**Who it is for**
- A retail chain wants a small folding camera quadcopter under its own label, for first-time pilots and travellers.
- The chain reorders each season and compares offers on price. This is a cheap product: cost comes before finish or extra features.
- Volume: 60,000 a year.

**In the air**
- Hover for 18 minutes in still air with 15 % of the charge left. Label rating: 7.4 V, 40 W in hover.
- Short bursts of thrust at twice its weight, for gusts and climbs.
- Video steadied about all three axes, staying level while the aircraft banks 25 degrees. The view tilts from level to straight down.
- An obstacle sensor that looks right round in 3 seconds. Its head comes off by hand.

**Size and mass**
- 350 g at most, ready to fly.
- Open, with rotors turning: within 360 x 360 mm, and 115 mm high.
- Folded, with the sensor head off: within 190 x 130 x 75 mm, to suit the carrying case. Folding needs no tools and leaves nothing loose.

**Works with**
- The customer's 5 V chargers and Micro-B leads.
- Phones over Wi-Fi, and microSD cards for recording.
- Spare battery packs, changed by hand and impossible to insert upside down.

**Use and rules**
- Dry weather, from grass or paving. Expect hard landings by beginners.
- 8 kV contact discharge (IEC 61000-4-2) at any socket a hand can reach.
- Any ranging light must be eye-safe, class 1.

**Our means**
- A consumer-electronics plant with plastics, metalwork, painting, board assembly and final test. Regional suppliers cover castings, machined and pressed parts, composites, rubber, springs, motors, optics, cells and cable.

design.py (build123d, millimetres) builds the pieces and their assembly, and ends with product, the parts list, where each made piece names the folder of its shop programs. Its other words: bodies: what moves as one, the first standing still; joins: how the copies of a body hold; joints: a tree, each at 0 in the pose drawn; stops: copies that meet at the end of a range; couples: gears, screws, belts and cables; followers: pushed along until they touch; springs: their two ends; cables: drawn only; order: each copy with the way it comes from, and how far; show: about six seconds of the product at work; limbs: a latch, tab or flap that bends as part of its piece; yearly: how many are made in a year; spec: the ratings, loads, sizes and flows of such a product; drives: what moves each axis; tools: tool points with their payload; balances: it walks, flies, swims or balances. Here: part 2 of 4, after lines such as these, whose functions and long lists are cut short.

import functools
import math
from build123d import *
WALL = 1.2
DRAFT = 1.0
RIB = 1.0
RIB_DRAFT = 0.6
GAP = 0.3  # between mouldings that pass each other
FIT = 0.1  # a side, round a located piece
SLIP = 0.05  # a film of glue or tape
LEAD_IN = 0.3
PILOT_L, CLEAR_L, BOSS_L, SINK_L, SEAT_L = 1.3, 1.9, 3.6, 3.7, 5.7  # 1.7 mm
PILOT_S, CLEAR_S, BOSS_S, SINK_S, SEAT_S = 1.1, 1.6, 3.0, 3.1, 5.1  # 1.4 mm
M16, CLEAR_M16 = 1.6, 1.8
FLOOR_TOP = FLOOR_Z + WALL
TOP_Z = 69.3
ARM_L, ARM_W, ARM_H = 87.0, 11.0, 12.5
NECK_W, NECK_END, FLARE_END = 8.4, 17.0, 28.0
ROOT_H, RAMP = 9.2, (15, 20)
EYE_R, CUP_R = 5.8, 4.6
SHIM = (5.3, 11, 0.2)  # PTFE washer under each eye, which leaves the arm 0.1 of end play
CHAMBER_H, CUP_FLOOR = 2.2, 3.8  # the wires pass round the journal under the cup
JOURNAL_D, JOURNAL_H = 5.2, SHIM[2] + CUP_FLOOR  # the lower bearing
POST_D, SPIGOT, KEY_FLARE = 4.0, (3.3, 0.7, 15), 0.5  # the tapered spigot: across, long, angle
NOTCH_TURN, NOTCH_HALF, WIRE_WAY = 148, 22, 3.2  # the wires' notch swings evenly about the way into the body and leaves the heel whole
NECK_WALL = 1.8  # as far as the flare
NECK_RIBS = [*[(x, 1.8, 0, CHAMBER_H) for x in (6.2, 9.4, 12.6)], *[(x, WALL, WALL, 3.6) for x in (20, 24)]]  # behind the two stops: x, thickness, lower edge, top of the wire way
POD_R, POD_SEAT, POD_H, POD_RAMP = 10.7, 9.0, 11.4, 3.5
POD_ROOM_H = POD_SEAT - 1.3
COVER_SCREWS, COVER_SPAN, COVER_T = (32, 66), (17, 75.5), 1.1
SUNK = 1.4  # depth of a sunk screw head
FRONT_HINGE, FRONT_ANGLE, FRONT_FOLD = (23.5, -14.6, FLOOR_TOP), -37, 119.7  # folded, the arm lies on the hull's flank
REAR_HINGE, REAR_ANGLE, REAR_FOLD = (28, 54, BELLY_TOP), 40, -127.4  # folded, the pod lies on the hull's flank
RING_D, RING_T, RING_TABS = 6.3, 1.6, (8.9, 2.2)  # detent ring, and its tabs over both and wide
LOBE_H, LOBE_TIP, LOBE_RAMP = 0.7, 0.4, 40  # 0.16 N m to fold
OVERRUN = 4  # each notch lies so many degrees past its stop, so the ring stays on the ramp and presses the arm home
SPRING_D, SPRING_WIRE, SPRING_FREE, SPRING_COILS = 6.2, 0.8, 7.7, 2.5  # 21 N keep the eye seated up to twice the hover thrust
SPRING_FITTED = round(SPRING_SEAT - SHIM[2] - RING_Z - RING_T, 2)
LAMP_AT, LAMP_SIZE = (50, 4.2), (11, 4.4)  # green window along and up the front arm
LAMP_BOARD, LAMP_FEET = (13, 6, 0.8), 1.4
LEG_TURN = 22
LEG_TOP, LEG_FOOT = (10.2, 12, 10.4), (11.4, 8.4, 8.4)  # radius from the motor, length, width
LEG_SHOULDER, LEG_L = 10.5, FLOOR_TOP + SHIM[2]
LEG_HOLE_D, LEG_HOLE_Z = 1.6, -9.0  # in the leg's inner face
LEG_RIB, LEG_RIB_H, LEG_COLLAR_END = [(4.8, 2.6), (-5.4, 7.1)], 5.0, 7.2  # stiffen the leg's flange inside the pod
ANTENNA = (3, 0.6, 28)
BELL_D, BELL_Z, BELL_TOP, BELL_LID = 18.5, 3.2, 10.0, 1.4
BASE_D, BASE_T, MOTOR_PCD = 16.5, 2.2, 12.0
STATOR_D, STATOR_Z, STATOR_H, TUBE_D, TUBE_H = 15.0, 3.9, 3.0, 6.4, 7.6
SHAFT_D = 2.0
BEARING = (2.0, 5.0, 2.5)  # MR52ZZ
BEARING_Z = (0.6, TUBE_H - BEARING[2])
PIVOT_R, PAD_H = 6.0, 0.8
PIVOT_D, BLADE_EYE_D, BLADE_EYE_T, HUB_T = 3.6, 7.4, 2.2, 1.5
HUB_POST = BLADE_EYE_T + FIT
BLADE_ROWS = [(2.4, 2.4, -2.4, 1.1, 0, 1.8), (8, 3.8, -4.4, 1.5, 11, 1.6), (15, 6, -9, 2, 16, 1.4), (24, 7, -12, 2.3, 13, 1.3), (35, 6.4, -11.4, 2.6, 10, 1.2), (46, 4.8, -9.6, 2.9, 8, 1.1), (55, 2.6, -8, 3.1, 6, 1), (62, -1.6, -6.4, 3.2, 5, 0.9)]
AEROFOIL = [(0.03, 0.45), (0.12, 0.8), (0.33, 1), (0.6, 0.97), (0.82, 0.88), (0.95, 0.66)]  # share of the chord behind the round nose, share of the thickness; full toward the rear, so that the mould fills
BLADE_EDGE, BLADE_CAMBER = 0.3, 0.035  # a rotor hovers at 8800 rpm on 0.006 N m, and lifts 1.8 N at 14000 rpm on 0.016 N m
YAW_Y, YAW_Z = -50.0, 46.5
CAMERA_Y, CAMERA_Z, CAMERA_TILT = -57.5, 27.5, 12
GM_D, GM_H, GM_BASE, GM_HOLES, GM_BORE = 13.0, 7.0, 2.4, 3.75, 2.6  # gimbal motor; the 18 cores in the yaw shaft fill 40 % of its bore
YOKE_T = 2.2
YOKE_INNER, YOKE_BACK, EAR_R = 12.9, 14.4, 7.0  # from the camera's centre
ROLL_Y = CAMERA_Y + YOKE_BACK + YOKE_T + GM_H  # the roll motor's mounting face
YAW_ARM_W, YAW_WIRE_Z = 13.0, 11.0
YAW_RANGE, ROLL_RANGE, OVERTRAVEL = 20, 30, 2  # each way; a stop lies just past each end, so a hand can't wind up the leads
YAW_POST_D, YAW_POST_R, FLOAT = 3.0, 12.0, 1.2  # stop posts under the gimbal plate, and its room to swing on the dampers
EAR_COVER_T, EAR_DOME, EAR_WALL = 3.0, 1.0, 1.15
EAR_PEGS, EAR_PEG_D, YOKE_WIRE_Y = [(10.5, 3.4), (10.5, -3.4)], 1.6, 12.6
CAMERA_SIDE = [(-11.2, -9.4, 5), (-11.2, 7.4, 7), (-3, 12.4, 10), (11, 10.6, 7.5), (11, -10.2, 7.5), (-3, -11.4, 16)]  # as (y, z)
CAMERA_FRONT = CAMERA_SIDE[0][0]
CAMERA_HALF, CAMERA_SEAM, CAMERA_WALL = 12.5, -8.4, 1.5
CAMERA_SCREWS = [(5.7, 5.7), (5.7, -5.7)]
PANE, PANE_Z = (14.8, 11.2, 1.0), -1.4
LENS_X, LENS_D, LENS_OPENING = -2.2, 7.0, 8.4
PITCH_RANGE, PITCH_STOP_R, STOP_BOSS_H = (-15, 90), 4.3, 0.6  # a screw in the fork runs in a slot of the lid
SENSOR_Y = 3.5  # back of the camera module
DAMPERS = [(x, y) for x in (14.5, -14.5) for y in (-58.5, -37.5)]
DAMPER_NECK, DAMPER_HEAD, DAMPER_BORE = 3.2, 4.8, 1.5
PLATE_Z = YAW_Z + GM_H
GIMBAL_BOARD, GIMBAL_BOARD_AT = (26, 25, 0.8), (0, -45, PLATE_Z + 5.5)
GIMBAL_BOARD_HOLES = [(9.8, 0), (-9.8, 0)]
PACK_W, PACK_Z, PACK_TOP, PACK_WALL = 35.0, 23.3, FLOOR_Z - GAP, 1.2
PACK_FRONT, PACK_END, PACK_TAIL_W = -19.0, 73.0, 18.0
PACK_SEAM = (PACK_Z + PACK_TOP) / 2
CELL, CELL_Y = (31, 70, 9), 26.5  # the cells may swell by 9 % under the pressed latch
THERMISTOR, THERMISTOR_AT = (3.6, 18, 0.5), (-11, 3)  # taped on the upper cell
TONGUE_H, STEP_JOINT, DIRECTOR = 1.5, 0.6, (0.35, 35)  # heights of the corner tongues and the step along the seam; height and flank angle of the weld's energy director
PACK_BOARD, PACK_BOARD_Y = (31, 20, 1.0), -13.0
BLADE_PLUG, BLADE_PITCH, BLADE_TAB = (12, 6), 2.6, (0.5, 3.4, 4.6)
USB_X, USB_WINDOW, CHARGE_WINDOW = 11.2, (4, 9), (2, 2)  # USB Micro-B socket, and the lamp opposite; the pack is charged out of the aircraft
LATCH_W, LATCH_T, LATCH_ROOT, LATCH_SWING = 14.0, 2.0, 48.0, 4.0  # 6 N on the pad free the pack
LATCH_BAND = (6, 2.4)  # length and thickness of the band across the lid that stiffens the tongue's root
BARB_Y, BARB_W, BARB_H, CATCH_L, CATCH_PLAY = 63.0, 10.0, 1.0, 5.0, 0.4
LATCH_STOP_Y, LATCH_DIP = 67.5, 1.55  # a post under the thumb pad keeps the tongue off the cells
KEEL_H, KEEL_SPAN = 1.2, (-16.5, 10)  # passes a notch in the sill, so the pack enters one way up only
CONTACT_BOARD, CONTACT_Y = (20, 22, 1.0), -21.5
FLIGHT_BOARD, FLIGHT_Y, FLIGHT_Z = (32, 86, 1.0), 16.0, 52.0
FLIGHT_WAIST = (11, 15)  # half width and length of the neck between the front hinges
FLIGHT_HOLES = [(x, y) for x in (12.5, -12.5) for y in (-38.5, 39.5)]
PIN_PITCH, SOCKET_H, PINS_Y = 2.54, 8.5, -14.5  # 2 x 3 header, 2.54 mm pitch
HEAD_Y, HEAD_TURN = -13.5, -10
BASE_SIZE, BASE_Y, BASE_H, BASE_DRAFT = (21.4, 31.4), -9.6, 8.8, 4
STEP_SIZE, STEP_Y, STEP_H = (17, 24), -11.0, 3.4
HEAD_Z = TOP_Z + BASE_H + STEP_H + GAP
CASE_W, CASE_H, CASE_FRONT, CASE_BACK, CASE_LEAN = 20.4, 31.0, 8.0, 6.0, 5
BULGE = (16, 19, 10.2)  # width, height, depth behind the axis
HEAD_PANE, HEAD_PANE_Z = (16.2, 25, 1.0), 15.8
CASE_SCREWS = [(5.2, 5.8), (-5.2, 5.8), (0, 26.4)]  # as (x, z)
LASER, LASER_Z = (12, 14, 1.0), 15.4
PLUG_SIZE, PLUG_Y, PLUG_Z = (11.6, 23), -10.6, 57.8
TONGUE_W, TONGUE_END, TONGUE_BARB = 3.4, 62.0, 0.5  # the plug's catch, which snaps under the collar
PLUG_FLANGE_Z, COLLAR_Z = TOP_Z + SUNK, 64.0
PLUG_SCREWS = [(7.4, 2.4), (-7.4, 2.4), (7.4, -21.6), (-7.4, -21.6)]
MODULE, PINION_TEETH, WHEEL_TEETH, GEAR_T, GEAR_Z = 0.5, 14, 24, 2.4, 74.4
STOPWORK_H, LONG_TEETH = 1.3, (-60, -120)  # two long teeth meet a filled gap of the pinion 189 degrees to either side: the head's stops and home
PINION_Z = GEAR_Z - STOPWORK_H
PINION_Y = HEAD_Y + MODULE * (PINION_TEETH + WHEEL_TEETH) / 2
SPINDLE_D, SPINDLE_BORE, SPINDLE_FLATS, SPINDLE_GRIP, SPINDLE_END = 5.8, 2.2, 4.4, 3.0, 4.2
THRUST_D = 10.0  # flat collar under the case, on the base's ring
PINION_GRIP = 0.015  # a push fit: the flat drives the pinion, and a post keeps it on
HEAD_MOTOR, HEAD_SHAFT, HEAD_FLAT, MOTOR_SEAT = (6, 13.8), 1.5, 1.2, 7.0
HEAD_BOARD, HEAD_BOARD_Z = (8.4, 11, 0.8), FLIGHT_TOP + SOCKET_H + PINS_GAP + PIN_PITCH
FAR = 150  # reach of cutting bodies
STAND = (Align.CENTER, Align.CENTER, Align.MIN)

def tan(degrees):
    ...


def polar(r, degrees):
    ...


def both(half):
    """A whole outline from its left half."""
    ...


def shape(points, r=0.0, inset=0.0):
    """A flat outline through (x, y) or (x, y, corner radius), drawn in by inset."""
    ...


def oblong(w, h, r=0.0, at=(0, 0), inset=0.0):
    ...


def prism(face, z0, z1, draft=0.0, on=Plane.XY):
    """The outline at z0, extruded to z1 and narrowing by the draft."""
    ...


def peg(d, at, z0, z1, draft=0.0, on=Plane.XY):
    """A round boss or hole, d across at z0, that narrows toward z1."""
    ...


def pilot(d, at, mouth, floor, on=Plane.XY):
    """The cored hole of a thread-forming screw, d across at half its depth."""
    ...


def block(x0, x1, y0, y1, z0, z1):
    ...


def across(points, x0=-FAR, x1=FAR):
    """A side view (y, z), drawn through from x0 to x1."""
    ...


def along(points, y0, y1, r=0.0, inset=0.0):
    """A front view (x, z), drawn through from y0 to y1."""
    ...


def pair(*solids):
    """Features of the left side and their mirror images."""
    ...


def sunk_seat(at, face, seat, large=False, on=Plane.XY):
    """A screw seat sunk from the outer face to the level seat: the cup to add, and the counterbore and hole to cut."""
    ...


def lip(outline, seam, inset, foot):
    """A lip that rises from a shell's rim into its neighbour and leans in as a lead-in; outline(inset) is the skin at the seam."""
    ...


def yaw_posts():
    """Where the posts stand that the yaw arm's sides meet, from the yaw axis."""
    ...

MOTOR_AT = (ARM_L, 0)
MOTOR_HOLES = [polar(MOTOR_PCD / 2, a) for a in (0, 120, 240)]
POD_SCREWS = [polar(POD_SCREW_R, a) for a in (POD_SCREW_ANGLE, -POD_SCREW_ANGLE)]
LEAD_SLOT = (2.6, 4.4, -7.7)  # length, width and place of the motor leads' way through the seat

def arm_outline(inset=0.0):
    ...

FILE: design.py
@functools.cache
def arm_bar(inset=0.0):
    step = [(-1, ARM_H + 1), (RAMP[1] + inset / 3, ARM_H + 1), (RAMP[1] + inset / 3, ARM_H - inset), (RAMP[0] + inset / 3, ROOT_H - inset), (-1, ROOT_H - inset)]
    pod = ARM_L - POD_R - inset / 6
    dip = [(pod - POD_RAMP, ARM_H + 1), (pod - POD_RAMP, ARM_H - inset), (pod, POD_H - inset), (ARM_L + 1, POD_H - inset), (ARM_L + 1, ARM_H + 1)]
    with BuildPart() as bar:
        add(prism(arm_outline(inset), 0, ARM_H - inset, DRAFT))
        if not inset:
            fillet([e for e in bar.edges().group_by(Axis.Z)[-1] if abs(e.center().Y) > 1], 1.0)
        add([along(step, -ARM_W, ARM_W), along(dip, -ARM_W, ARM_W)], mode=Mode.SUBTRACT)
    return bar.part


def leg_section(row, inset=0.0):
    r, long, wide = row
    return oblong(long, wide, 3.2, (r, 0), inset)


def pod_place(front):
    return Pos(*MOTOR_AT) * Rot(0, 0, LEG_TURN if front else 0)


@functools.cache
def leg_shoulder(inset=0.0):
    """The bulge on a front pod that the leg continues."""
    with BuildPart() as shoulder:
        add(prism(leg_section(LEG_TOP, inset), 0, LEG_SHOULDER - inset, DRAFT))
        fillet(shoulder.edges().group_by(Axis.Z)[-1], 2.6 - inset)
    return shoulder.part.moved(pod_place(True))


def detent_ridges(turn=0, grow=0.0):
    """A V-shaped ridge across the hinge axis, hanging below z = 0."""
    tip = LOBE_TIP / 2 + grow
    root = tip + (LOBE_H + 0.1) / tan(LOBE_RAMP)
    return across([(-tip, -LOBE_H), (tip, -LOBE_H), (root, 0.1), (-root, 0.1)], -CUP_R, CUP_R).rotate(Axis.Z, turn)


def lamp_window(grow=0.0, y0=-FAR, y1=0.0):
    with BuildPart() as window:
        with BuildSketch(Plane.XZ.offset(-y1)):
            with Locations(LAMP_AT):
                Ellipse(LAMP_SIZE[0] / 2 + grow, LAMP_SIZE[1] / 2 + grow)
        extrude(amount=y1 - y0)
    return window.part


def arm_cups():
    """The detent cup and the motor recess, both open upward."""
    return [peg(2 * CUP_R, (0, 0), CUP_FLOOR, ARM_H, -RIB_DRAFT), peg(BELL_D + 0.7, MOTOR_AT, POD_SEAT, ARM_H + 1, -RIB_DRAFT)]


def notch_turn(front):
    return math.copysign(NOTCH_TURN, FRONT_FOLD if front else REAR_FOLD)


def wire_notch(front, grow=0.0):
    """Lets the wires out of the eye, past rounded cheeks."""
    middle = (EYE_R + CUP_R) / 2
    cheek = [polar(middle - 1.6, NOTCH_HALF + 24), (*polar(middle, NOTCH_HALF), 0.6), polar(middle + 1.4, NOTCH_HALF + 14)]
    outline = shape([*cheek, (middle + 2, 0), *[(x, -y, *r) for x, y, *r in reversed(cheek)]], inset=-grow)
    return prism(outline, 0, CHAMBER_H + grow).rotate(Axis.Z, notch_turn(front))


def arm_room(front, wall=WALL):
    """Channel, pod and wire chamber, all open downward."""
    less, high = WALL - wall, POD_SEAT - (POD_SEAT - POD_ROOM_H) * wall / WALL
    over_seat = peg(2 * (POD_R - less), MOTOR_AT, high, ARM_H, -RIB_DRAFT)
    with BuildPart() as room:
        add([arm_bar(wall) - peg(2 * (EYE_R - less), (0, 0), 0, ARM_H, -RIB_DRAFT) - over_seat, peg(2 * (POD_R - wall), MOTOR_AT, 0, high, RIB_DRAFT),
             peg(2 * (CUP_R + less), (0, 0), 0, CHAMBER_H + less), block(0, EYE_R + 1, WALL - NECK_W / 2 + FIT - less, NECK_W / 2 - WALL - FIT + less, 0, CHAMBER_H + less),
             wire_notch(front, less), *([leg_shoulder(wall) - over_seat] if front else [])])
    return room.part


@functools.cache
def arm(front):
    fold = FRONT_FOLD if front else REAR_FOLD
    overrun = math.copysign(OVERRUN, fold)
    notches = [(detent_ridges(turn, 0.02) & peg(2 * CUP_R - 0.1, (0, 0), -1, 1)).moved(Pos(0, 0, CUP_FLOOR)) for turn in (overrun, -fold - overrun)]
    with BuildPart() as piece:
        add([arm_bar(), peg(2 * EYE_R, (0, 0), 0, ROOT_H, RIB_DRAFT), peg(2 * POD_R, MOTOR_AT, 0, POD_H, RIB_DRAFT), *([leg_shoulder()] if front else [])])
        add([arm_room(front), *arm_cups(), *notches, peg(JOURNAL_D + FIT, (0, 0), 0, ROOT_H), *([lamp_window()] if front else [])], mode=Mode.SUBTRACT)
        neck = block(EYE_R - 1, COVER_SPAN[0] - FIT, -ARM_W, ARM_W, 0, ARM_H) + block(EYE_R - 1, FLARE_END - 1, -ARM_W, ARM_W, WALL, ARM_H)
        add((arm_bar(WALL / 2) & neck) - arm_bar(NECK_WALL))
        for x, thick, low, way in NECK_RIBS:
            add((prism(oblong(thick, ARM_W, at=(x, 0)), low, ARM_H, -RIB_DRAFT) & arm_bar(WALL / 2)) - across(both([(WIRE_WAY / 2, -1), (WIRE_WAY / 2, way, 0.8)]), x - thick, x + thick))
        add([*[peg(BOSS_S, (x, 0), SUNK + COVER_T, ARM_H - WALL / 2, -RIB_DRAFT) for x in COVER_SCREWS],
             *[peg(BOSS_S, at, SUNK + COVER_T - WALL, POD_ROOM_H + 0.5, -RIB_DRAFT).moved(pod_place(front)) for at in POD_SCREWS]])
        add([*[peg(PILOT_S, (x, 0), 0, SUNK + COVER_T + 5) for x in COVER_SCREWS], *[peg(PILOT_S, at, 0, 6).moved(pod_place(front)) for at in POD_SCREWS]], mode=Mode.SUBTRACT)
        with BuildSketch(Plane.XY.offset(POD_ROOM_H)):
            with Locations(MOTOR_AT):
                Circle(BEARING[1] / 2)
                with Locations(*MOTOR_HOLES):
                    Circle(CLEAR_M16 / 2)
                with Locations((LEAD_SLOT[2], 0)):
                    RectangleRounded(*LEAD_SLOT[:2], 0.8)
        extrude(amount=2, mode=Mode.SUBTRACT)
    return piece.part


def mirrored(solid, about=Plane.XZ):
    with BuildPart() as piece:
        mirror(solid, about=about, mode=Mode.ADD)
    return piece.part


def make_front_arm_left():
    return arm(True)


def make_front_arm_right():
    return mirrored(arm(True))


def make_rear_arm_left():
    return arm(False)


def make_rear_arm_right():
    return mirrored(arm(False))


def cover_seats():
    return [sunk_seat((x, 0), 0, SUNK) for x in COVER_SCREWS]


def make_arm_cover():
    with BuildPart() as cover:
        add(prism(arm_outline(WALL + 0.1), 0, COVER_T) & block(*COVER_SPAN, -ARM_W, ARM_W, 0, ARM_H))
        for cup, cuts in cover_seats():
            add(cup)
            add(cuts, mode=Mode.SUBTRACT)
    return cover.part


def pod_seats():
    return [sunk_seat(at, -WALL, SUNK - WALL) for at in POD_SCREWS]


def pod_lid():
    """The plate that closes a pod from below, with a locating lip that leaves the arm's channel free."""
    with BuildPart() as lid:
        add(peg(2 * POD_R, (0, 0), 0, -WALL))
        chamfer(lid.edges().group_by(Axis.Z)[0], 0.5)
        with BuildSketch():  # locating lip
            Circle(POD_R - WALL - 0.1)
            Circle(POD_R - WALL - 0.1 - RIB, mode=Mode.SUBTRACT)
            Rectangle(2 * POD_R, ARM_W + 3, mode=Mode.SUBTRACT)
        extrude(amount=RIB)
    return lid.part


def make_pod_cap():
    with BuildPart() as cap:
        add(pod_lid())
        for cup, cuts in pod_seats():
            add(cup)
            add(cuts, mode=Mode.SUBTRACT)
    return cap.part


def leg_tube(inset=0.0):
    levels = ((LEG_TOP, -WALL), (LEG_FOOT, inset - LEG_L))
    with BuildPart() as tube:
        add(Solid.make_loft([Pos(0, 0, z) * leg_section(row, inset).outer_wire() for row, z in levels], True))
        if not inset:
            fillet(tube.edges().group_by(Axis.Z)[0], 1.2)
        add(prism(leg_section(LEG_TOP, inset), -WALL, 0))
    return tube.part


def leg_hole():
    inner = LEG_TOP[0] - LEG_TOP[1] / 2
    return peg(LEG_HOLE_D, (0, LEG_HOLE_Z), inner, inner + 2 * WALL, on=Plane.YZ)


def make_leg():
    start, end = (Vector(*at) for at in LEG_RIB)
    rib = prism(oblong((end - start).length, WALL), 0, LEG_RIB_H, RIB_DRAFT).moved(Plane((start + end) / 2, x_dir=end - start).location)
    collar = prism(leg_section(LEG_TOP), 0, LEG_RIB_H, RIB_DRAFT) & prism(oblong(2 * LEG_COLLAR_END, 2 * POD_R), 0, LEG_RIB_H, RIB_DRAFT)
    with BuildPart() as leg:
        add([pod_lid(), leg_tube(), collar, rib, rib.mirror(Plane.XZ), *[cup for cup, _ in pod_seats()]])
        add([leg_tube(WALL), leg_hole(), prism(leg_section(LEG_TOP, WALL), 0, LEG_RIB_H, -RIB_DRAFT), *[cut for _, cuts in pod_seats() for cut in cuts]], mode=Mode.SUBTRACT)
    return leg.part


def make_detent_ring():
    """Two tabs slide in the sleeve's slots and carry the lobes."""
    over, wide = RING_TABS
    with BuildPart() as ring:
        add([block(-over, over, -wide / 2, wide / 2, 0, RING_T), detent_ridges() & block(-over, over, -wide / 2, wide / 2, -1, 1)])
        add(peg(over, (0, 0), -1, RING_T), mode=Mode.INTERSECT)
        add(peg(RING_D, (0, 0), 0, RING_T))
        add([peg(POST_D + GAP, (0, 0), 0, RING_T), peg(JOURNAL_D + 4 * FIT, (0, 0), -1, 0)], mode=Mode.SUBTRACT)
    return ring.part


def make_hinge_shim():
    with BuildPart() as shim:
        Cylinder(SHIM[1] / 2, SHIM[2], align=STAND)
        Cylinder(SHIM[0] / 2, SHIM[2], align=STAND, mode=Mode.SUBTRACT)
    return shim.part


def make_detent_spring():
    with BuildPart() as spring:
        Cylinder(SPRING_D / 2, SPRING_FITTED, align=STAND)
        Cylinder(SPRING_D / 2 - SPRING_WIRE, SPRING_FITTED, align=STAND, mode=Mode.SUBTRACT)
    return spring.part


def make_arm_lens():
    """The origin is the middle of the window on the wall's inner face; +z points out."""
    with BuildPart() as lens:
        with BuildSketch():
            Ellipse(LAMP_SIZE[0] / 2 - FIT, LAMP_SIZE[1] / 2 - FIT)
        extrude(amount=WALL + 0.2)
        chamfer(lens.edges().group_by(Axis.Z)[-1], 0.2)
        add(prism(oblong(*LAMP_BOARD[:2], 0.8), -RIB, 0))
        for side in (1, -1):  # two feet that carry the light board
            add(block(side * (LAMP_BOARD[0] / 2 - 1.6), side * (LAMP_BOARD[0] / 2 - 0.4), -2, 2, -RIB - LAMP_FEET, -RIB))
    return lens.part


def bare_board(size, holes=(), corner=1.0, hole=CLEAR_S):
    with BuildPart() as board:
        with BuildSketch():
            RectangleRounded(size[0], size[1], corner)
            if holes:
                with Locations(*holes):
                    Circle(hole / 2, mode=Mode.SUBTRACT)
        extrude(amount=size[2])
    return board.part


def make_arm_light_board():
    return bare_board(LAMP_BOARD)


def make_antenna():
    with BuildPart() as strip:
        Box(*ANTENNA, align=STAND)
    return strip.part


def make_motor_base():
    with BuildPart() as base:
        Cylinder(BASE_D / 2, BASE_T, align=STAND)
        with PolarLocations(BASE_D / 2 - 0.6, 3, 60):
            Cylinder(3, BASE_T, align=STAND, mode=Mode.SUBTRACT)  # air windows; the leads leave by one
        Cylinder(TUBE_D / 2, TUBE_H, align=STAND)
        Cylinder(BEARING[1] / 2 - 0.3, TUBE_H, align=STAND, mode=Mode.SUBTRACT)
        add([peg(BEARING[1], (0, 0), 0, BEARING_Z[0] + BEARING[2]), peg(BEARING[1], (0, 0), BEARING_Z[1], TUBE_H)], mode=Mode.SUBTRACT)
        add([peg(M16, at, 0, BASE_T) for at in MOTOR_HOLES], mode=Mode.SUBTRACT)
    return base.part


def make_motor_stator():
    """Nine wound teeth."""
    with BuildPart() as stator:
        with BuildSketch(Plane.XY.offset(STATOR_Z)):
            Circle(STATOR_D / 2)
            Circle(STATOR_D / 2 - 0.7, mode=Mode.SUBTRACT)
            with PolarLocations(STATOR_D / 2, 9, 20):
                Rectangle(2, 1, mode=Mode.SUBTRACT)
            Circle(TUBE_D / 2 + 0.8)
            Circle(TUBE_D / 2, mode=Mode.SUBTRACT)
        extrude(amount=STATOR_H)
        with BuildSketch(Plane.XY.offset(STATOR_Z - 0.9)):
            with PolarLocations((STATOR_D + TUBE_D) / 4, 9):
                RectangleRounded(3.1, 2.5, 0.5)
        extrude(amount=STATOR_H + 1.8)
    return stator.part


def make_motor_bearing():
    with BuildPart() as bearing:
        Cylinder(BEARING[1] / 2, BEARING[2], align=STAND)
        Cylinder(BEARING[0] / 2 + 0.02, BEARING[2], align=STAND, mode=Mode.SUBTRACT)
    return bearing.part


def make_motor_magnets():
    """Twelve poles in one bonded ring."""
    with BuildPart() as ring:
        with BuildSketch(Plane.XY.offset(STATOR_Z - 0.4)):
            Circle(BELL_D / 2 - 0.5)
            Circle(STATOR_D / 2 + 0.25, mode=Mode.SUBTRACT)
            with PolarLocations(STATOR_D / 2 + 0.25, 12):
                Rectangle(1.4, 0.5, mode=Mode.SUBTRACT)
        extrude(amount=STATOR_H + 0.8)
    return ring.part


def make_motor_bell():
    under = BELL_TOP - BELL_LID
    with BuildPart() as bell:
        add(peg(BELL_D, (0, 0), BELL_Z, BELL_TOP))
        chamfer(bell.edges().group_by(Axis.Z)[-1], 0.4)
        add(peg(BELL_D - 1, (0, 0), BELL_Z, under), mode=Mode.SUBTRACT)
        with BuildSketch(Plane.XY.offset(under)):  # cooling windows
            with Locations(*[Rot(0, 0, a) * Pos(5.6, 0) for a in (62, 118, 242, 298)]):
                RectangleRounded(3.6, 3.2, 1)
        extrude(amount=BELL_LID, mode=Mode.SUBTRACT)
        add([peg(SHAFT_D, (0, 0), -0.4, BELL_TOP + PAD_H + HUB_POST + HUB_T + 0.6), peg(SHAFT_D + 1.6, (0, 0), TUBE_H + 0.1, BELL_TOP + PAD_H + 1)])
        add(peg(SHAFT_D + 1.6, (0, 0), 0.1, BEARING_Z[0] - 0.1))  # clip under the lower bearing
        for side in (1, -1):
            add(peg(PIVOT_D + 1.6, (side * PIVOT_R, 0), under, BELL_TOP + PAD_H))
            add(peg(M16, (side * PIVOT_R, 0), under, BELL_TOP + PAD_H), mode=Mode.SUBTRACT)
    return bell.part


def make_blade_hub():
    """A bridge with two hollow pivots; the origin lies on the bell's pads."""
    with BuildPart() as hub:
        with BuildSketch(Plane.XY.offset(HUB_POST)):
            SlotCenterToCenter(2 * PIVOT_R, 4.4)
            with GridLocations(2 * PIVOT_R, 1, 2, 1):
                Circle(3)
        extrude(amount=HUB_T)
        for side in (1, -1):
            add(peg(PIVOT_D, (side * PIVOT_R, 0), 0, HUB_POST))
            add(peg(CLEAR_M16, (side * PIVOT_R, 0), 0, HUB_POST + HUB_T), mode=Mode.SUBTRACT)
        add(peg(SHAFT_D + 2 * FIT, (0, 0), 0, HUB_POST + HUB_T), mode=Mode.SUBTRACT)
    return hub.part


def blade_line(row):
    """Trailing edge, crown and leading edge of a blade section's middle line."""
    x, lead, trail, z, pitch, _ = row
    chord = lead - trail
    rise = chord * tan(pitch) / 2
    return Vector(x, trail, z - rise), Vector(x, trail + chord / 2, z + (BLADE_CAMBER * chord if pitch else 0.01)), Vector(x, lead, z + rise)


def blade_section(row):
    """An aerofoil on the middle line: round at the nose, and thinning to the trailing edge."""
    trail, crown, lead = blade_line(row)
    middle = lambda t: lead + (trail - lead) * t + (crown - (lead + trail) / 2) * (4 * t * (1 - t))
    upper = [*[(t, share * row[5] / 2) for t, share in AEROFOIL], (1, BLADE_EDGE / 2)]
    skin = [*upper[::-1], (0, 0), *[(t, -half) for t, half in upper]]
    points = [middle(t) + Vector(0, 0, half) for t, half in skin]
    return Wire([Edge.make_spline(points, parameters=[1 - math.copysign(math.sqrt(t), half) for t, half in skin]), Edge.make_line(points[-1], points[0])])


@functools.cache
def blade():
    with BuildPart() as piece:
        add(Solid.make_loft([blade_section(row) for row in BLADE_ROWS]))
        Cylinder(BLADE_EYE_D / 2, BLADE_EYE_T, align=STAND)
        Cylinder(PIVOT_D / 2 + 0.1, BLADE_EYE_T, align=STAND, mode=Mode.SUBTRACT)
    return piece.part


def make_blade_ccw():
    return blade()


def make_blade_cw():
    return mirrored(blade())


# ---------------------------------------------------------------- Gimbal and camera

GM_SCREWS = [(0, GM_HOLES), (0, -GM_HOLES)]
PITCH_SEAT = YOKE_INNER - GM_H  # the pitch rotor's face inside the camera
PIVOT_X = 0.1 - YOKE_INNER  # inner face of the idle bearing


def make_gimbal_stator():
    """Base with its angle sensor, bearings and nine coils; the mounting face is z = 0."""
    with BuildPart() as stator:
        Cylinder(GM_D / 2, GM_BASE, align=STAND)
        with BuildSketch(Plane.XY.offset(GM_BASE)):
            Circle(2.8)
            with PolarLocations(3.7, 9):
                RectangleRounded(2.4, 1.7, 0.4)
        extrude(amount=2.1)
        add([peg(GM_BORE + 0.9, (0, 0), 0, GM_H), *[peg(M16, at, 0, GM_BASE) for at in GM_SCREWS]], mode=Mode.SUBTRACT)
    return stator.part


def make_gimbal_rotor():
    with BuildPart() as rotor:
        add(peg(GM_D, (0, 0), GM_BASE + 0.2, GM_H))
        add(peg(GM_D - 2.6, (0, 0), GM_BASE, GM_H - 2.3), mode=Mode.SUBTRACT)
        add(peg(GM_BORE + 0.8, (0, 0), 0.3, GM_H))
        add([peg(GM_BORE, (0, 0), 0, GM_H), *[peg(M16, at, GM_BASE, GM_H) for at in GM_SCREWS]], mode=Mode.SUBTRACT)
    return rotor.part


def motor_holes(z0, z1):
    """The screw holes and the cable way of a gimbal motor's seat."""
    return [peg(GM_BORE + 0.4, (0, 0), z0, z1), *[peg(CLEAR_M16, at, z0, z1) for at in GM_SCREWS]]


def make_damper():
    """The origin lies on the upper face of the nose floor."""
    high, neck, head = PLATE_Z - FLOOR_TOP, DAMPER_NECK / 2, DAMPER_HEAD / 2
    with BuildPart() as damper:
        with BuildSketch(Plane.XZ):
            with BuildLine():
                Polyline((head, 0), (neck, 0), (neck, -WALL), (head, -WALL), (head, -WALL - 0.5), (neck, -WALL - 1.3), (DAMPER_BORE / 2, -WALL - 1.3),
                         (DAMPER_BORE / 2, high + WALL + 1.3), (neck, high + WALL + 1.3), (head, high + WALL + 0.5), (head, high + WALL), (neck, high + WALL), (neck, high), (head, high),
                         (head, high - 0.5), (neck, high - 1), (neck, 1), (head, 0.5), close=True)
            make_face()
        revolve(axis=Axis.Z)
    return damper.part


def make_gimbal_plate():
    """The origin is the yaw motor's seat."""
    (x, y0), (_, y1) = DAMPERS[:2]
    board_y, board_z = GIMBAL_BOARD_AT[1] - YAW_Y, GIMBAL_BOARD_AT[2] - PLATE_Z
    with BuildPart() as plate:
        with BuildSketch():
            with Locations((0, (y0 + y1) / 2 - YAW_Y)):
                RectangleRounded(2 * x + 7, y1 - y0 + 7, 3.4)
                with GridLocations(2 * x + 7, 1, 2, 1):
                    SlotOverall(y1 - y0 - 8, 8, rotation=90, mode=Mode.SUBTRACT)
            with Locations(*[(x, y - YAW_Y) for x, y in DAMPERS]):
                Circle(DAMPER_NECK / 2, mode=Mode.SUBTRACT)
        extrude(amount=WALL)
        Cylinder(GM_D / 2, YOKE_T, align=STAND)
        add(motor_holes(0, YOKE_T), mode=Mode.SUBTRACT)
        add([peg(YAW_POST_D, at, 0.5 - GM_H - YOKE_T, 0.5, -RIB_DRAFT) for at in yaw_posts()])  # yaw stops
        for x, y in GIMBAL_BOARD_HOLES:
            add(peg(BOSS_S, (x, board_y + y), board_z, 0.5, -RIB_DRAFT))
            add(peg(PILOT_S, (x, board_y + y), 0.9, board_z), mode=Mode.SUBTRACT)
    return plate.part


ROLL_SEAT = Plane((0, ROLL_Y - YAW_Y, CAMERA_Z - YAW_Z), x_dir=(1, 0, 0), z_dir=(0, 1, 0))


def make_yaw_arm():
    """An elbow from the yaw rotor's face, which is the origin, down behind the roll motor; the fork's back meets its rib as the roll stop."""
    back, low, r = ROLL_Y - YAW_Y, CAMERA_Z - YAW_Z, YAW_ARM_W / 2
    turn, fork = math.radians(ROLL_RANGE + OVERTRAVEL), CAMERA_Y + YOKE_BACK - YAW_Y
    stop = low + (EAR_R + r * math.sin(turn)) / math.cos(turn)
    rib = [(fork - 0.5, -YOKE_T, 0.5), (fork - 0.5, stop, 0.5), (fork + YOKE_T - 0.5, stop, 0.5), (fork + YOKE_T - 0.5, -YOKE_T, 0.5)]
    elbow = shape([(-r, 0), (-r, -YOKE_T), *rib, (back, -YOKE_T, 2.5), (back, low - r), (back + YOKE_T, low - r), (back + YOKE_T, 0, 2.5 + YOKE_T)])
    with BuildPart() as piece:
        for side in (1, -1):
            add(prism(elbow, 0, side * r, RIB_DRAFT, Plane.YZ))
        add(block(-r, r, -r - 1, 0, -4, 1) - peg(2 * r + 0.01, (0, 0), -4, 1), mode=Mode.SUBTRACT)
        add(block(-r, r, back - 1, back + 4, low - r - 1, low) - peg(2 * r + 0.01, (0, 0), -1, 4, on=ROLL_SEAT), mode=Mode.SUBTRACT)
        add([*motor_holes(-YOKE_T, 0), *[h.moved(ROLL_SEAT.location) for h in motor_holes(0, YOKE_T)]], mode=Mode.SUBTRACT)
        add(peg(GM_BORE + 0.4, (0, -YAW_WIRE_Z), 0, YOKE_T, on=ROLL_SEAT), mode=Mode.SUBTRACT)
    return piece.part


def ear_outline(inset=0.0):
    """Side view of a fork arm, as (y, z) from the pitch axis."""
    end = YOKE_BACK + YOKE_T
    with BuildSketch() as side:
        Circle(EAR_R - inset)
        with Locations(((end - inset) / 2, 0)):
            Rectangle(end - inset, 2 * (EAR_R - inset))
        fillet(side.vertices().group_by(Axis.X)[-1], 2.6 - inset)
    return side.face()

def yoke_holes():
    """The holes of the left arm, the right arm and the back."""
    sides = []
    for way in (1, -1):
        x0, x1 = way * (YOKE_INNER - 0.2), way * (YOKE_INNER + YOKE_T + 1)
        sides.append([peg(EAR_PEG_D, at, x0, x1, on=Plane.YZ) for at in EAR_PEGS])
    seat = Plane.YZ.location * Rot(0, 0, 90)
    sides[0] += [h.moved(seat) for h in motor_holes(YOKE_INNER - 0.2, YOKE_INNER + YOKE_T + 1)] + [peg(GM_BORE, (YOKE_WIRE_Y, 0), YOKE_INNER - 1, YOKE_INNER + YOKE_T + 1, on=Plane.YZ)]
    sides[1] += [peg(d, at, 0.2 - YOKE_INNER, -YOKE_INNER - YOKE_T - 1, on=Plane.YZ) for d, at in ((BEARING[1] + FIT, (0, 0)), (PILOT_S, (PITCH_STOP_R, 0)))]
    return *sides, [h.moved(Plane.XZ.location * Rot(0, 0, 90)) for h in motor_holes(0.2 - YOKE_BACK, -YOKE_BACK - YOKE_T - 1)]


def make_roll_yoke():
    """The fork that carries the camera; the origin is the camera's centre."""
    outer, end = YOKE_INNER + YOKE_T, YOKE_BACK + YOKE_T
    fork = shape(both([(YOKE_INNER, YOKE_BACK), (YOKE_INNER, -EAR_R - 1), (outer, -EAR_R - 1), (outer, end)]), 0.6)
    with BuildPart() as yoke:
        for side in (1, -1):
            add(prism(fork, 0, side * (EAR_R + 1), RIB_DRAFT))
        add(prism(ear_outline(-0.01), -FAR, FAR, on=Plane.YZ), mode=Mode.INTERSECT)
        add(peg(BOSS_S, (PITCH_STOP_R, 0), 0.5 - outer, -outer - STOP_BOSS_H, on=Plane.YZ))
        add([hole for group in yoke_holes() for hole in group], mode=Mode.SUBTRACT)
    return yoke.part


def ear_skin(inset=0.0):
    with BuildPart() as skin:
        add(prism(ear_outline(inset), 0, EAR_COVER_T - inset, 2))
        fillet(skin.edges().group_by(Axis.Z)[-1], 1.6 - inset)
        add(peg(2 * (EAR_R - 1.4 - inset), (0, 0), EAR_COVER_T - inset - 0.5, EAR_COVER_T + EAR_DOME - inset, 35))
    return skin.part


def make_ear_cover():
    """Lies on the fork's arm at z = 0, with the pitch axis on z."""
    with BuildPart() as cover:
        add(ear_skin())
        add(ear_skin(EAR_WALL), mode=Mode.SUBTRACT)
        add([peg(EAR_PEG_D - 2 * FIT, at, -YOKE_T + 0.2, EAR_COVER_T - 0.5) for at in EAR_PEGS])
    return cover.part


@functools.cache
def camera_skin(end, inset=0.0):
    """One side of the camera's body, from the seam to that end."""
    with BuildPart() as skin:
        add(prism(shape(CAMERA_SIDE, inset=inset), CAMERA_SEAM, end - math.copysign(inset, end), RIB_DRAFT))
        fillet(skin.edges().group_by(Axis.Z)[-1 if end > 0 else 0], 4 - inset)
    return skin.part.moved(Plane.YZ.location)


def pitch_cup():
    return peg(GM_D + 0.5, (0, 0), PITCH_SEAT, CAMERA_HALF + 1, -RIB_DRAFT, Plane.YZ)


def camera_front():
    """The pane's recess and the lens opening."""
    return [prism(oblong(PANE[0] + 2 * FIT, PANE[1] + 2 * FIT, 3, (0, PANE_Z)), -CAMERA_FRONT - 0.5, -CAMERA_FRONT + 10, on=Plane.XZ),
            peg(LENS_OPENING, (LENS_X, PANE_Z), -CAMERA_FRONT - CAMERA_WALL - 0.3, -CAMERA_FRONT, on=Plane.XZ)]


def make_camera_case():
    within = camera_skin(CAMERA_HALF, CAMERA_WALL / 2)
    with BuildPart() as case:
        add(camera_skin(CAMERA_HALF))
        add(camera_skin(CAMERA_HALF, CAMERA_WALL), mode=Mode.SUBTRACT)
        add(peg(GM_D + 0.5 + 2 * RIB, (0, 0), PITCH_SEAT - WALL, CAMERA_HALF, -RIB_DRAFT, Plane.YZ) & within)
        add(prism(oblong(WALL, 30, at=(SENSOR_Y + WALL / 2, 0)), CAMERA_SEAM + 0.2, CAMERA_HALF, -RIB_DRAFT, Plane.YZ) & within)  # wall for the camera module
        for at in CAMERA_SCREWS:
            add(peg(BOSS_S, at, CAMERA_SEAM, CAMERA_HALF, -RIB_DRAFT, Plane.YZ) & within)
            add(peg(PILOT_S, at, CAMERA_SEAM, CAMERA_SEAM + 5, on=Plane.YZ), mode=Mode.SUBTRACT)
        add([pitch_cup(), *camera_front(), *[h.moved(Plane.YZ.location) for h in motor_holes(PITCH_SEAT - WALL - 0.1, PITCH_SEAT)]], mode=Mode.SUBTRACT)
    return case.part


def lid_seats():
    return [sunk_seat(at, -CAMERA_HALF, CAMERA_SEAM - COVER_T, on=Plane.YZ) for at in CAMERA_SCREWS]


def make_camera_lid():
    rim = lip(lambda inset: shape(CAMERA_SIDE, inset=inset), CAMERA_SEAM, CAMERA_WALL + FIT, CAMERA_SEAM + CAMERA_HALF).moved(Plane.YZ.location)
    rim &= camera_skin(-CAMERA_HALF, CAMERA_WALL / 2) + block(CAMERA_SEAM, FAR, -FAR, FAR, -FAR, FAR)
    with BuildPart() as lid:
        add(camera_skin(-CAMERA_HALF))
        add(camera_skin(-CAMERA_HALF, CAMERA_WALL), mode=Mode.SUBTRACT)
        add(rim & block(-FAR, FAR, -FAR, SENSOR_Y - 2, -FAR, FAR))  # with the two screws behind, it centres the pivot on the case
        for cup, cuts in lid_seats():
            add(cup & camera_skin(-CAMERA_HALF, CAMERA_WALL / 2))
            add(cuts, mode=Mode.SUBTRACT)
        add([peg(4.2, (0, 0), 0.5 - CAMERA_HALF, CAMERA_SEAM, on=Plane.YZ), peg(3.4, (0, 0), PIVOT_X, 0.5 - CAMERA_HALF, on=Plane.YZ)])
        add(peg(1.55, (0, 0), PIVOT_X, 0, on=Plane.YZ), mode=Mode.SUBTRACT)
        with BuildSketch(Plane.YZ.offset(-CAMERA_HALF)):  # ends the tilt just past its range, so a hand can't wind up the leads
            SlotArc(Edge.make_three_point_arc(*[polar(PITCH_STOP_R, -tilt) for tilt in (PITCH_RANGE[0] - 2, 0, PITCH_RANGE[1] + 2)]), CLEAR_L)
        extrude(amount=CAMERA_WALL + 0.1, dir=(1, 0, 0), mode=Mode.SUBTRACT)
    return lid.part


def make_camera_pane():
    """The outer face looks to +z; a rim, a ring round the lens and a bar stand in relief."""
    with BuildPart() as pane:
        add(prism(oblong(*PANE[:2], 3), 0, PANE[2]))
        with BuildSketch(Plane.XY.offset(PANE[2])):
            RectangleRounded(*PANE[:2], 3)
            RectangleRounded(PANE[0] - 1.8, PANE[1] - 1.8, 2.1, mode=Mode.SUBTRACT)
            with Locations((LENS_X + (PANE[0] / 2 - LENS_X) / 2, 0)):
                Rectangle(PANE[0] / 2 - LENS_X - 1, 2)
            with Locations((LENS_X, 0)):
                Circle(LENS_OPENING / 2 + 0.7)
                Circle(LENS_OPENING / 2 - 0.1, mode=Mode.SUBTRACT)
        extrude(amount=0.25)
    return pane.part


def make_camera_module():
    """Sensor board with its inertial sensor, lens holder and lens; the back is z = 0."""
    with BuildPart() as module:
        Box(11.4, 13, 1, align=STAND)
        Box(8, 8, 4.5, align=STAND)
        Cylinder(LENS_D / 2, SENSOR_Y - CAMERA_FRONT - CAMERA_WALL - GAP, align=STAND)
        chamfer(module.edges().group_by(Axis.Z)[-1], 0.6)
    return module.part


def make_pivot_outer_ring():
    with BuildPart() as ring:
        Cylinder(BEARING[1] / 2, BEARING[2], align=STAND)
        Cylinder(BEARING[1] / 2 - 0.4, BEARING[2], align=STAND, mode=Mode.SUBTRACT)
        add(peg(BEARING[1] - 0.4, (0, 0), 0.2, BEARING[2] - 0.2))  # shields
        Cylinder(BEARING[0] / 2 + 0.55, BEARING[2], align=STAND, mode=Mode.SUBTRACT)
    return ring.part


def make_pivot_inner_ring():
    with BuildPart() as ring:
        Cylinder(BEARING[0] / 2 + 0.5, BEARING[2], align=STAND)
        Cylinder(BEARING[0] / 2, BEARING[2], align=STAND, mode=Mode.SUBTRACT)
    return ring.part


# ---------------------------------------------------------------- Obstacle head

def spur(teeth, backlash=0.14):
    """Involute outline at 20 degrees, with a tooth on +x."""
    pitch = MODULE * teeth / 2
    base, tip, root = pitch * math.cos(math.radians(20)), pitch + MODULE, pitch - 1.25 * MODULE
    involute = lambda r: math.degrees(math.sqrt((r / base) ** 2 - 1) - math.acos(base / r))
    half = lambda r: 90 / teeth - math.degrees(backlash / 4 / pitch) + involute(pitch) - involute(r)
    radii, edges = [base + (tip - base) * f for f in (0, 0.2, 0.55, 1)], []
    for k in range(teeth):
        a, step = k * 360 / teeth, 360 / teeth
        rise, fall = [polar(r, a - half(r)) for r in radii], [polar(r, a + half(r)) for r in reversed(radii)]
        edges += [Edge.make_line(polar(root, a - half(base)), rise[0]), Edge.make_spline(rise), Edge.make_three_point_arc(rise[-1], polar(tip, a), fall[0]), Edge.make_spline(fall),
                  Edge.make_line(fall[-1], polar(root, a + half(base))), Edge.make_three_point_arc(polar(root, a + half(base)), polar(root, a + step / 2), polar(root, a + step - half(base)))]
    return Face(Wire(edges))


def spindle_flats():
    """Two grooves across the journal's end, which key and hold the head."""
    return pair(block(SPINDLE_FLATS / 2, SPINDLE_D, -SPINDLE_D / 2, SPINDLE_D / 2, 0, SPINDLE_GRIP))


def spindle_neck(z0, z1):
    """The journal from z0 to z1, measured from the head's underside."""
    return peg(SPINDLE_D - 2 * (z0 + HEAD_Z - GEAR_Z - GEAR_T) * tan(RIB_DRAFT), (0, 0), z0, z1, RIB_DRAFT).cut(*spindle_flats())


def make_head_spindle():
    """Gear and hollow journal in one; the origin is the gear's underside."""
    shoulder = HEAD_Z - GEAR_Z
    with BuildPart() as spindle:
        extrude(spur(WHEEL_TEETH), amount=GEAR_T)
        with BuildSketch():
            for turn in LONG_TEETH:
                add(oblong(3, WALL, at=(MODULE * WHEEL_TEETH / 2 - 0.5, 0)).rotate(Axis.Z, turn))
            add(spur(WHEEL_TEETH), mode=Mode.INTERSECT)
        extrude(amount=STOPWORK_H, dir=(0, 0, -1))
        add(spindle_neck(GEAR_T - shoulder, SPINDLE_END).moved(Pos(0, 0, shoulder)))
        chamfer(spindle.edges().group_by(Axis.Z)[-1], LEAD_IN)
        add(peg(SPINDLE_BORE + 0.25, (0, 0), 0, shoulder + SPINDLE_END, RIB_DRAFT), mode=Mode.SUBTRACT)
    return spindle.part


def motor_shaft(z0, z1, grow=0.0):
    return peg(HEAD_SHAFT + grow, (0, 0), z0, z1) & block(-2, HEAD_FLAT - HEAD_SHAFT / 2 + grow / 2, -2, 2, z0, z1)


def make_head_pinion():
    tip, teeth_z = MODULE * (PINION_TEETH / 2 + 1), STOPWORK_H - GAP
    with BuildPart() as pinion:
        with BuildSketch():  # hub, and the filled gap under the teeth
            Rectangle(2, tip, align=(Align.CENTER, Align.MAX))
            Circle(tip, mode=Mode.INTERSECT)
            Circle(tip - 1.5)
        extrude(amount=teeth_z)
        extrude(spur(PINION_TEETH).moved(Pos(0, 0, teeth_z)), amount=GEAR_T + GAP)
        add(motor_shaft(0, STOPWORK_H + GEAR_T, -PINION_GRIP), mode=Mode.SUBTRACT)
    return pinion.part


def make_head_motor():
    with BuildPart() as motor:
        Cylinder(HEAD_MOTOR[0] / 2, HEAD_MOTOR[1], align=STAND)
        add(peg(HEAD_SHAFT + 0.1, (0, 0), HEAD_MOTOR[1] - 3, HEAD_MOTOR[1]), mode=Mode.SUBTRACT)
    return motor.part


def make_head_motor_shaft():
    seat = PINION_Z - PLUG_Z - WALL
    with BuildPart() as shaft:
        add([peg(HEAD_SHAFT, (0, 0), HEAD_MOTOR[1] - 3, seat), motor_shaft(seat, seat + STOPWORK_H + GEAR_T)])
    return shaft.part


@functools.cache
def base_skin(inset=0.0):
    with BuildPart() as lower:
        add(prism(oblong(*BASE_SIZE, 2.4, (0, BASE_Y), inset), TOP_Z, TOP_Z + BASE_H - inset, BASE_DRAFT))
        if not inset:
            fillet(lower.edges().group_by(Axis.Z)[-1], 1.3)
    with BuildPart() as skin:
        add(prism(oblong(*STEP_SIZE, 2.4, (0, STEP_Y), inset), TOP_Z + BASE_H - 1.5, TOP_Z + BASE_H + STEP_H - inset, BASE_DRAFT))
        if not inset:
            chamfer(skin.edges().group_by(Axis.Z)[-1], 0.7)
        add(lower.part)
    return skin.part


def make_head_base():
    with BuildPart() as base:
        add(base_skin())
        add(base_skin(WALL), mode=Mode.SUBTRACT)
        add([peg(SPINDLE_D + 2.8, (0, HEAD_Y), GEAR_Z + GEAR_T + FIT, HEAD_Z, -RIB_DRAFT), peg(THRUST_D, (0, HEAD_Y), HEAD_Z - 2 * GAP, HEAD_Z)])  # plain bush and thrust ring
        add([peg(SPINDLE_D + FIT, (0, HEAD_Y), GEAR_Z + GEAR_T, HEAD_Z, RIB_DRAFT), peg(SPINDLE_D + FIT + 2 * LEAD_IN, (0, HEAD_Y), GEAR_Z + GEAR_T + FIT, GEAR_Z + GEAR_T + 1, 45)], mode=Mode.SUBTRACT)
        add(peg(1.4, (0, PINION_Y - 1.7), GEAR_Z + GEAR_T + GAP, HEAD_Z - GAP - WALL / 2, -RIB_DRAFT))  # keeps the pinion on its shaft
        for at in PLUG_SCREWS:
            add(peg(BOSS_S + 0.4, at, PLUG_FLANGE_Z + WALL, HEAD_Z, -RIB_DRAFT) & base_skin(WALL / 2))
            add(pilot(PILOT_S, at, PLUG_FLANGE_Z + WALL, PLUG_FLANGE_Z + 4.8), mode=Mode.SUBTRACT)
    return base.part


def plug_skin(inset=0.0):
    return prism(oblong(*PLUG_SIZE, 2, (0, PLUG_Y), inset + FIT - (PLUG_FLANGE_Z + WALL - TOP_Z) * tan(RIB_DRAFT)), PLUG_FLANGE_Z + WALL, PLUG_Z + inset, RIB_DRAFT)


PLUG_FRONT = PLUG_Y - PLUG_SIZE[1] / 2 + FIT + (TOP_Z - COLLAR_Z) * tan(RIB_DRAFT)  # the tongue's face at the collar's lower edge


def tongue_slots():
    """The slot that frees the catch in the plug's front wall."""
    half, low = TONGUE_W / 2, TONGUE_END - RIB
    slot = both([(half, TONGUE_END), (half, PLUG_FLANGE_Z), (half + RIB, PLUG_FLANGE_Z), (half + RIB, low)])
    return along(slot, PLUG_FRONT - 1, PLUG_FRONT + WALL + GAP)


def make_head_plug():
    floor, crest, within = PLUG_Z + WALL, COLLAR_Z + FIT - TONGUE_BARB, plug_skin(WALL / 2)
    barb = [(PLUG_FRONT + FIT, COLLAR_Z + 2 * FIT), (PLUG_FRONT - TONGUE_BARB, crest), (PLUG_FRONT - TONGUE_BARB, crest - 0.4), (PLUG_FRONT + FIT, TONGUE_END)]
    pocket, nest = oblong(*HEAD_BOARD[:2], 1, (0, PINS_Y), -SLIP), HEAD_BOARD_Z + HEAD_BOARD[2]
    with BuildPart() as plug:
        add([plug_skin(), prism(oblong(*BASE_SIZE, 2.4, (0, BASE_Y), WALL + 0.25), PLUG_FLANGE_Z, PLUG_FLANGE_Z + WALL)])
        chamfer(plug.edges().group_by(Axis.Z)[0], 2 * LEAD_IN)
        add(plug_skin(WALL), mode=Mode.SUBTRACT)
        add(prism(oblong(PLUG_SIZE[0] - WALL, HEAD_MOTOR[0] + 2.6, at=(0, PINION_Y + 0.3)), floor - 0.2, floor + MOTOR_SEAT, RIB_DRAFT) & within)  # seat of the gear motor
        add(peg(HEAD_MOTOR[0] + FIT, (0, PINION_Y), floor, floor + MOTOR_SEAT, -RIB_DRAFT), mode=Mode.SUBTRACT)
        add(pair(prism(oblong(4, HEAD_BOARD[1] + 3.4, at=(HEAD_BOARD[0] / 2 + 1, PINS_Y - 0.3)), nest + RIB, floor - 0.2, -RIB_DRAFT) & within))  # nest that centres the board, and so its pins
        add([prism(pocket, HEAD_BOARD_Z, nest), prism(pocket, nest, nest + RIB, -10)], mode=Mode.SUBTRACT)
        add(prism(oblong(2 * PIN_PITCH + 0.6, 3 * PIN_PITCH + 0.8, 0.4, (0, PINS_Y)), PLUG_Z, floor), mode=Mode.SUBTRACT)
        add([tongue_slots(), *[peg(CLEAR_S, at, PLUG_FLANGE_Z, PLUG_FLANGE_Z + WALL) for at in PLUG_SCREWS]], mode=Mode.SUBTRACT)
        add(across(barb, -TONGUE_W / 2, TONGUE_W / 2))
    return plug.part


HEAD_FACE = Pos(0, -CASE_FRONT, HEAD_PANE_Z) * Rot(90 - CASE_LEAN, 0, 0)  # the leaning front, +z outward


@functools.cache
def case_skin(front, inset=0.0):
    """Half of the turning case, from its seam on y = 0; the origin is on the spindle's axis, at the case's underside."""
    outline = oblong(CASE_W, CASE_H, 4, (0, CASE_H / 2), inset)
    with BuildPart() as skin:
        if front:
            add(prism(outline, 0, CASE_FRONT + 3, 2, Plane.XZ))
            add(block(-FAR, FAR, -FAR, FAR, -1.25 * inset, FAR).moved(HEAD_FACE), mode=Mode.SUBTRACT)  # thicker under the pane
            fillet(skin.faces().sort_by(Axis.Y)[0].edges(), 1.8 - inset)
        else:
            add(prism(outline, 0, inset - CASE_BACK, 2, Plane.XZ))
            fillet(skin.faces().sort_by(Axis.Y)[-1].edges(), 1.8 - inset)
            add(prism(oblong(*BULGE[:2], 4, (0, BULGE[1] / 2 + 1), inset), 2 - CASE_BACK, inset - BULGE[2], 6, Plane.XZ))
            fillet(skin.faces().sort_by(Axis.Y)[-1].edges(), 2.2 - inset)
    return skin.part


def case_half(front):
    """Shell, half of the flat thrust collar, and the jaw that grips the spindle's grooves."""
    way = 1 if front else -1
    with BuildPart() as half:
        add(case_skin(front))
        add(case_skin(front, WALL), mode=Mode.SUBTRACT)
        add(prism(oblong(SPINDLE_FLATS + 2.4, SPINDLE_GRIP - SLIP, at=(0, SPINDLE_GRIP / 2)), 0, way * BULGE[2], -RIB_DRAFT, Plane.XZ) & case_skin(front, WALL / 2))
        add(peg(THRUST_D, (0, 0), 0, WALL / 2) & block(-FAR, FAR, 0, -way * FAR, 0, FAR))
        add(spindle_neck(0, SPINDLE_GRIP), mode=Mode.SUBTRACT)
    return half.part


def make_head_front():
    within = case_skin(True, WALL / 2)
    with BuildPart() as front:
        add(case_half(True))
        for at in CASE_SCREWS:
            add(peg(BOSS_S, at, 0, CASE_FRONT + 2, -RIB_DRAFT, Plane.XZ) & within)
            add(peg(PILOT_S, at, 0, 5, on=Plane.XZ), mode=Mode.SUBTRACT)
        add(prism(oblong(HEAD_PANE[0] + 2 * FIT, HEAD_PANE[1] + 2 * FIT, 2.4), -0.3, 1).moved(HEAD_FACE), mode=Mode.SUBTRACT)
        add(prism(oblong(7, LASER[1] - 1, 3, (0, LASER_Z)), 3, FAR, on=Plane.XZ), mode=Mode.SUBTRACT)
    return front.part


def back_seats():
    return [sunk_seat(at, -BULGE[2], -COVER_T, on=Plane.XZ) for at in CASE_SCREWS]


def make_head_back():
    within = case_skin(False, WALL / 2)
    with BuildPart() as back:
        add(case_half(False))
        for side in (1, -1):  # ribs behind the laser module
            add(prism(oblong(RIB, LASER[1] - 4, at=(side * 4, LASER_Z - 1)), 0, -BULGE[2], -RIB_DRAFT, Plane.XZ) & within)
        for cup, cuts in back_seats():
            add(cup & within)
            add(cuts, mode=Mode.SUBTRACT)
    return back.part


def make_head_pane():
    with BuildPart() as pane:
        add(prism(oblong(*HEAD_PANE[:2], 2.4), 0, HEAD_PANE[2]))
        chamfer(pane.edges().group_by(Axis.Z)[-1], 0.4)
    return pane.part


def make_laser_module():
    """Board with the emitter's and the receiver's lens; its back is z = 0."""
    with BuildPart() as module:
        Box(*LASER, align=STAND)
        with GridLocations(1, 6.4, 1, 2):
            Cylinder(2.7, 6, align=STAND)
    return module.part


# ---------------------------------------------------------------- Battery

def pack_outline(inset=0.0):
    return shape(both([(PACK_W / 2, PACK_FRONT), (PACK_W / 2, PACK_END - 4), (PACK_TAIL_W / 2, PACK_END)]), 2.2, inset)


def pack_skin(end, inset=0.0):
    """One half of the pack, from its seam to the level end."""
    with BuildPart() as skin:
        add(prism(pack_outline(inset), PACK_SEAM, end + math.copysign(inset, PACK_SEAM - end), RIB_DRAFT))
        if not inset:
            fillet(skin.edges().group_by(Axis.Z)[-1 if end > PACK_SEAM else 0], 1.2)
    return skin.part


def pack_windows():
    return [along([(x + a * w / 2, PACK_SEAM + b * h / 2) for a, b in ((-1, -1), (1, -1), (1, 1), (-1, 1))], PACK_FRONT - 1, PACK_FRONT + PACK_WALL + 0.3)
            for x, (w, h) in ((0, (BLADE_PLUG[0] + 0.3, BLADE_PLUG[1] + 0.3)), (USB_X, USB_WINDOW), (-USB_X, CHARGE_WINDOW))]


def pack_half(end):
    way = math.copysign(1, end - PACK_SEAM)
    floor, slot_y = end - way * PACK_WALL, PACK_BOARD_Y + PACK_BOARD[2] / 2
    with BuildPart() as half:
        add(pack_skin(end))
        add([pack_skin(end, PACK_WALL), *pack_windows()], mode=Mode.SUBTRACT)
        for x in (-8, 8):  # slotted lugs for the board
            add(block(x - 0.6, x + 0.6, slot_y - 1.6, slot_y + 1.6, floor + way * 0.3, floor - way * 2))
        add(block(-PACK_BOARD[0] / 2, PACK_BOARD[0] / 2, PACK_BOARD_Y - FIT, PACK_BOARD_Y + PACK_BOARD[2] + FIT, PACK_SEAM - PACK_BOARD[1] / 2, PACK_SEAM + PACK_BOARD[1] / 2), mode=Mode.SUBTRACT)
    return half.part


def pack_step(z0, z1, lean=0.0):
    """The inner half of the tray's wall, between these heights over the seam."""
    z0, z1 = PACK_SEAM + z0, PACK_SEAM + z1
    return prism(pack_outline(PACK_WALL / 2), z0, z1, lean).cut(prism(pack_outline(PACK_WALL), z0, z1, -lean), *pack_windows())


def make_battery_tray():
    room = pack_skin(PACK_Z, PACK_WALL / 2) + pack_skin(PACK_TOP, PACK_WALL + FIT)
    with BuildPart() as tray:
        add([pack_half(PACK_Z), pack_step(0, STEP_JOINT)])
        for y in (PACK_END - 5.4, PACK_END - 3.2):  # finger grip under the end
            add(across([(y - 0.7, PACK_Z + 0.1), (y - 0.4, PACK_Z - 0.6), (y + 0.4, PACK_Z - 0.6), (y + 0.7, PACK_Z + 0.1)], 2 - PACK_TAIL_W / 2, PACK_TAIL_W / 2 - 2))
        for y, long in ((PACK_FRONT, 6.8), (CELL_Y + CELL[1] / 2 + 2, 2)):  # posts whose tongues enter the lid; the rear ones stop the cells
            add(pair(prism(oblong(4.6, long, at=(PACK_W / 2, y)), PACK_SEAM + TONGUE_H, PACK_Z, -RIB_DRAFT) & room))
        for size in ((4, WALL), (WALL, 4)):
            add(prism(oblong(*size, at=(0, LATCH_STOP_Y)), PACK_TOP - LATCH_T - LATCH_DIP, PACK_Z + PACK_WALL / 2, -RIB_DRAFT))
        add(block(-WALL / 2, WALL / 2, *KEEL_SPAN, PACK_Z - KEEL_H, PACK_Z))
    return tray.part


LATCH_END = PACK_END - PACK_WALL - 1.2
LATCH_SLOT = 1.0


def make_battery_lid():
    half, under, (long, thick) = LATCH_W / 2, PACK_TOP - LATCH_T, LATCH_BAND
    band = [(LATCH_ROOT - long - 2, PACK_TOP - PACK_WALL / 2), (LATCH_ROOT - long, PACK_TOP - thick), (LATCH_ROOT, PACK_TOP - thick), (LATCH_ROOT, PACK_TOP - PACK_WALL / 2)]
    with BuildPart() as lid:
        add(pack_half(PACK_TOP))
        add([across(band) & pack_skin(PACK_TOP, PACK_WALL / 2), block(-half, half, LATCH_ROOT, LATCH_END - LATCH_SLOT, under, PACK_TOP)])
        add(prism(pack_outline(PACK_WALL / 2 - SLIP), PACK_SEAM, PACK_SEAM + STEP_JOINT), mode=Mode.SUBTRACT)
        with BuildSketch(Plane.XY.offset(under)):  # frees the latch tongue
            Polygon(*both([(half, LATCH_END - LATCH_SLOT), (half, LATCH_ROOT), (half + LATCH_SLOT, LATCH_ROOT), (half + LATCH_SLOT, LATCH_END)])[::-1], align=None)
        extrude(amount=LATCH_T + 0.1, dir=(0, 0, 1), mode=Mode.SUBTRACT)
        add(across([(BARB_Y - 3.2, PACK_TOP - 0.1), (BARB_Y - 0.6, PACK_TOP + BARB_H), (BARB_Y, PACK_TOP + BARB_H), (BARB_Y, PACK_TOP - 0.1)], -BARB_W / 2, BARB_W / 2))
        add(prism(oblong(BARB_W, 2.4, 0.5, (0, LATCH_END - LATCH_SLOT - 1.2)), PACK_TOP - 0.1, PACK_TOP + 1.6))  # thumb pad
    return lid.part


def make_thermistor():
    with BuildPart() as film:
        Box(*THERMISTOR, align=STAND)
    return film.part


def make_cell():
    with BuildPart() as cell:
        Box(*CELL, align=STAND)
        fillet(cell.edges().filter_by(Axis.Y), 1.5)
    return cell.part


def contact_blades(grow=0.0):
    return [block(x - BLADE_TAB[0] / 2 - grow, x + BLADE_TAB[0] / 2 + grow, -BLADE_TAB[1] / 2 - grow, BLADE_TAB[1] / 2 + grow, 0, BLADE_TAB[2] + 4 * grow)
            for x in (BLADE_PITCH * k for k in (-1.5, -0.5, 0.5, 1.5))]


def make_blade_plug():
    """Four contact blades in a base; the board is z = 0."""
    high = PACK_FRONT - CONTACT_Y
    with BuildPart() as plug:
        Box(*BLADE_PLUG, high, align=STAND)
        add([b.moved(Pos(0, 0, high)) for b in contact_blades()])
        chamfer(plug.edges().group_by(Axis.Z)[-1], 0.15)
    return plug.part


def make_blade_socket():
    """The mouth is z = 0."""
    with BuildPart() as socket:
        Box(*BLADE_PLUG, PACK_BOARD_Y - PACK_FRONT, align=STAND)
        add(contact_blades(0.05), mode=Mode.SUBTRACT)
        chamfer([e for way in socket.faces().sort_by(Axis.Z)[0].inner_wires() for e in way.edges()], 0.5)
    return socket.part


# ---------------------------------------------------------------- Boards, modules and standard parts

WAIST_Y = [FRONT_HINGE[1] + 3 - FLIGHT_Y + side * FLIGHT_WAIST[1] / 2 for side in (-1, 1)]
FLIGHT_OUTLINE = both([(FLIGHT_BOARD[0] / 2, -FLIGHT_BOARD[1] / 2), (FLIGHT_BOARD[0] / 2, WAIST_Y[0]), (FLIGHT_WAIST[0], WAIST_Y[0]),
                       (FLIGHT_WAIST[0], WAIST_Y[1]), (FLIGHT_BOARD[0] / 2, WAIST_Y[1]), (FLIGHT_BOARD[0] / 2, FLIGHT_BOARD[1] / 2)])


def make_flight_board():
    with BuildPart() as board:
        extrude(shape(FLIGHT_OUTLINE, 1.5), amount=FLIGHT_BOARD[2])
        add([peg(CLEAR_S, at, 0, FLIGHT_BOARD[2]) for at in FLIGHT_HOLES], mode=Mode.SUBTRACT)
    return board.part
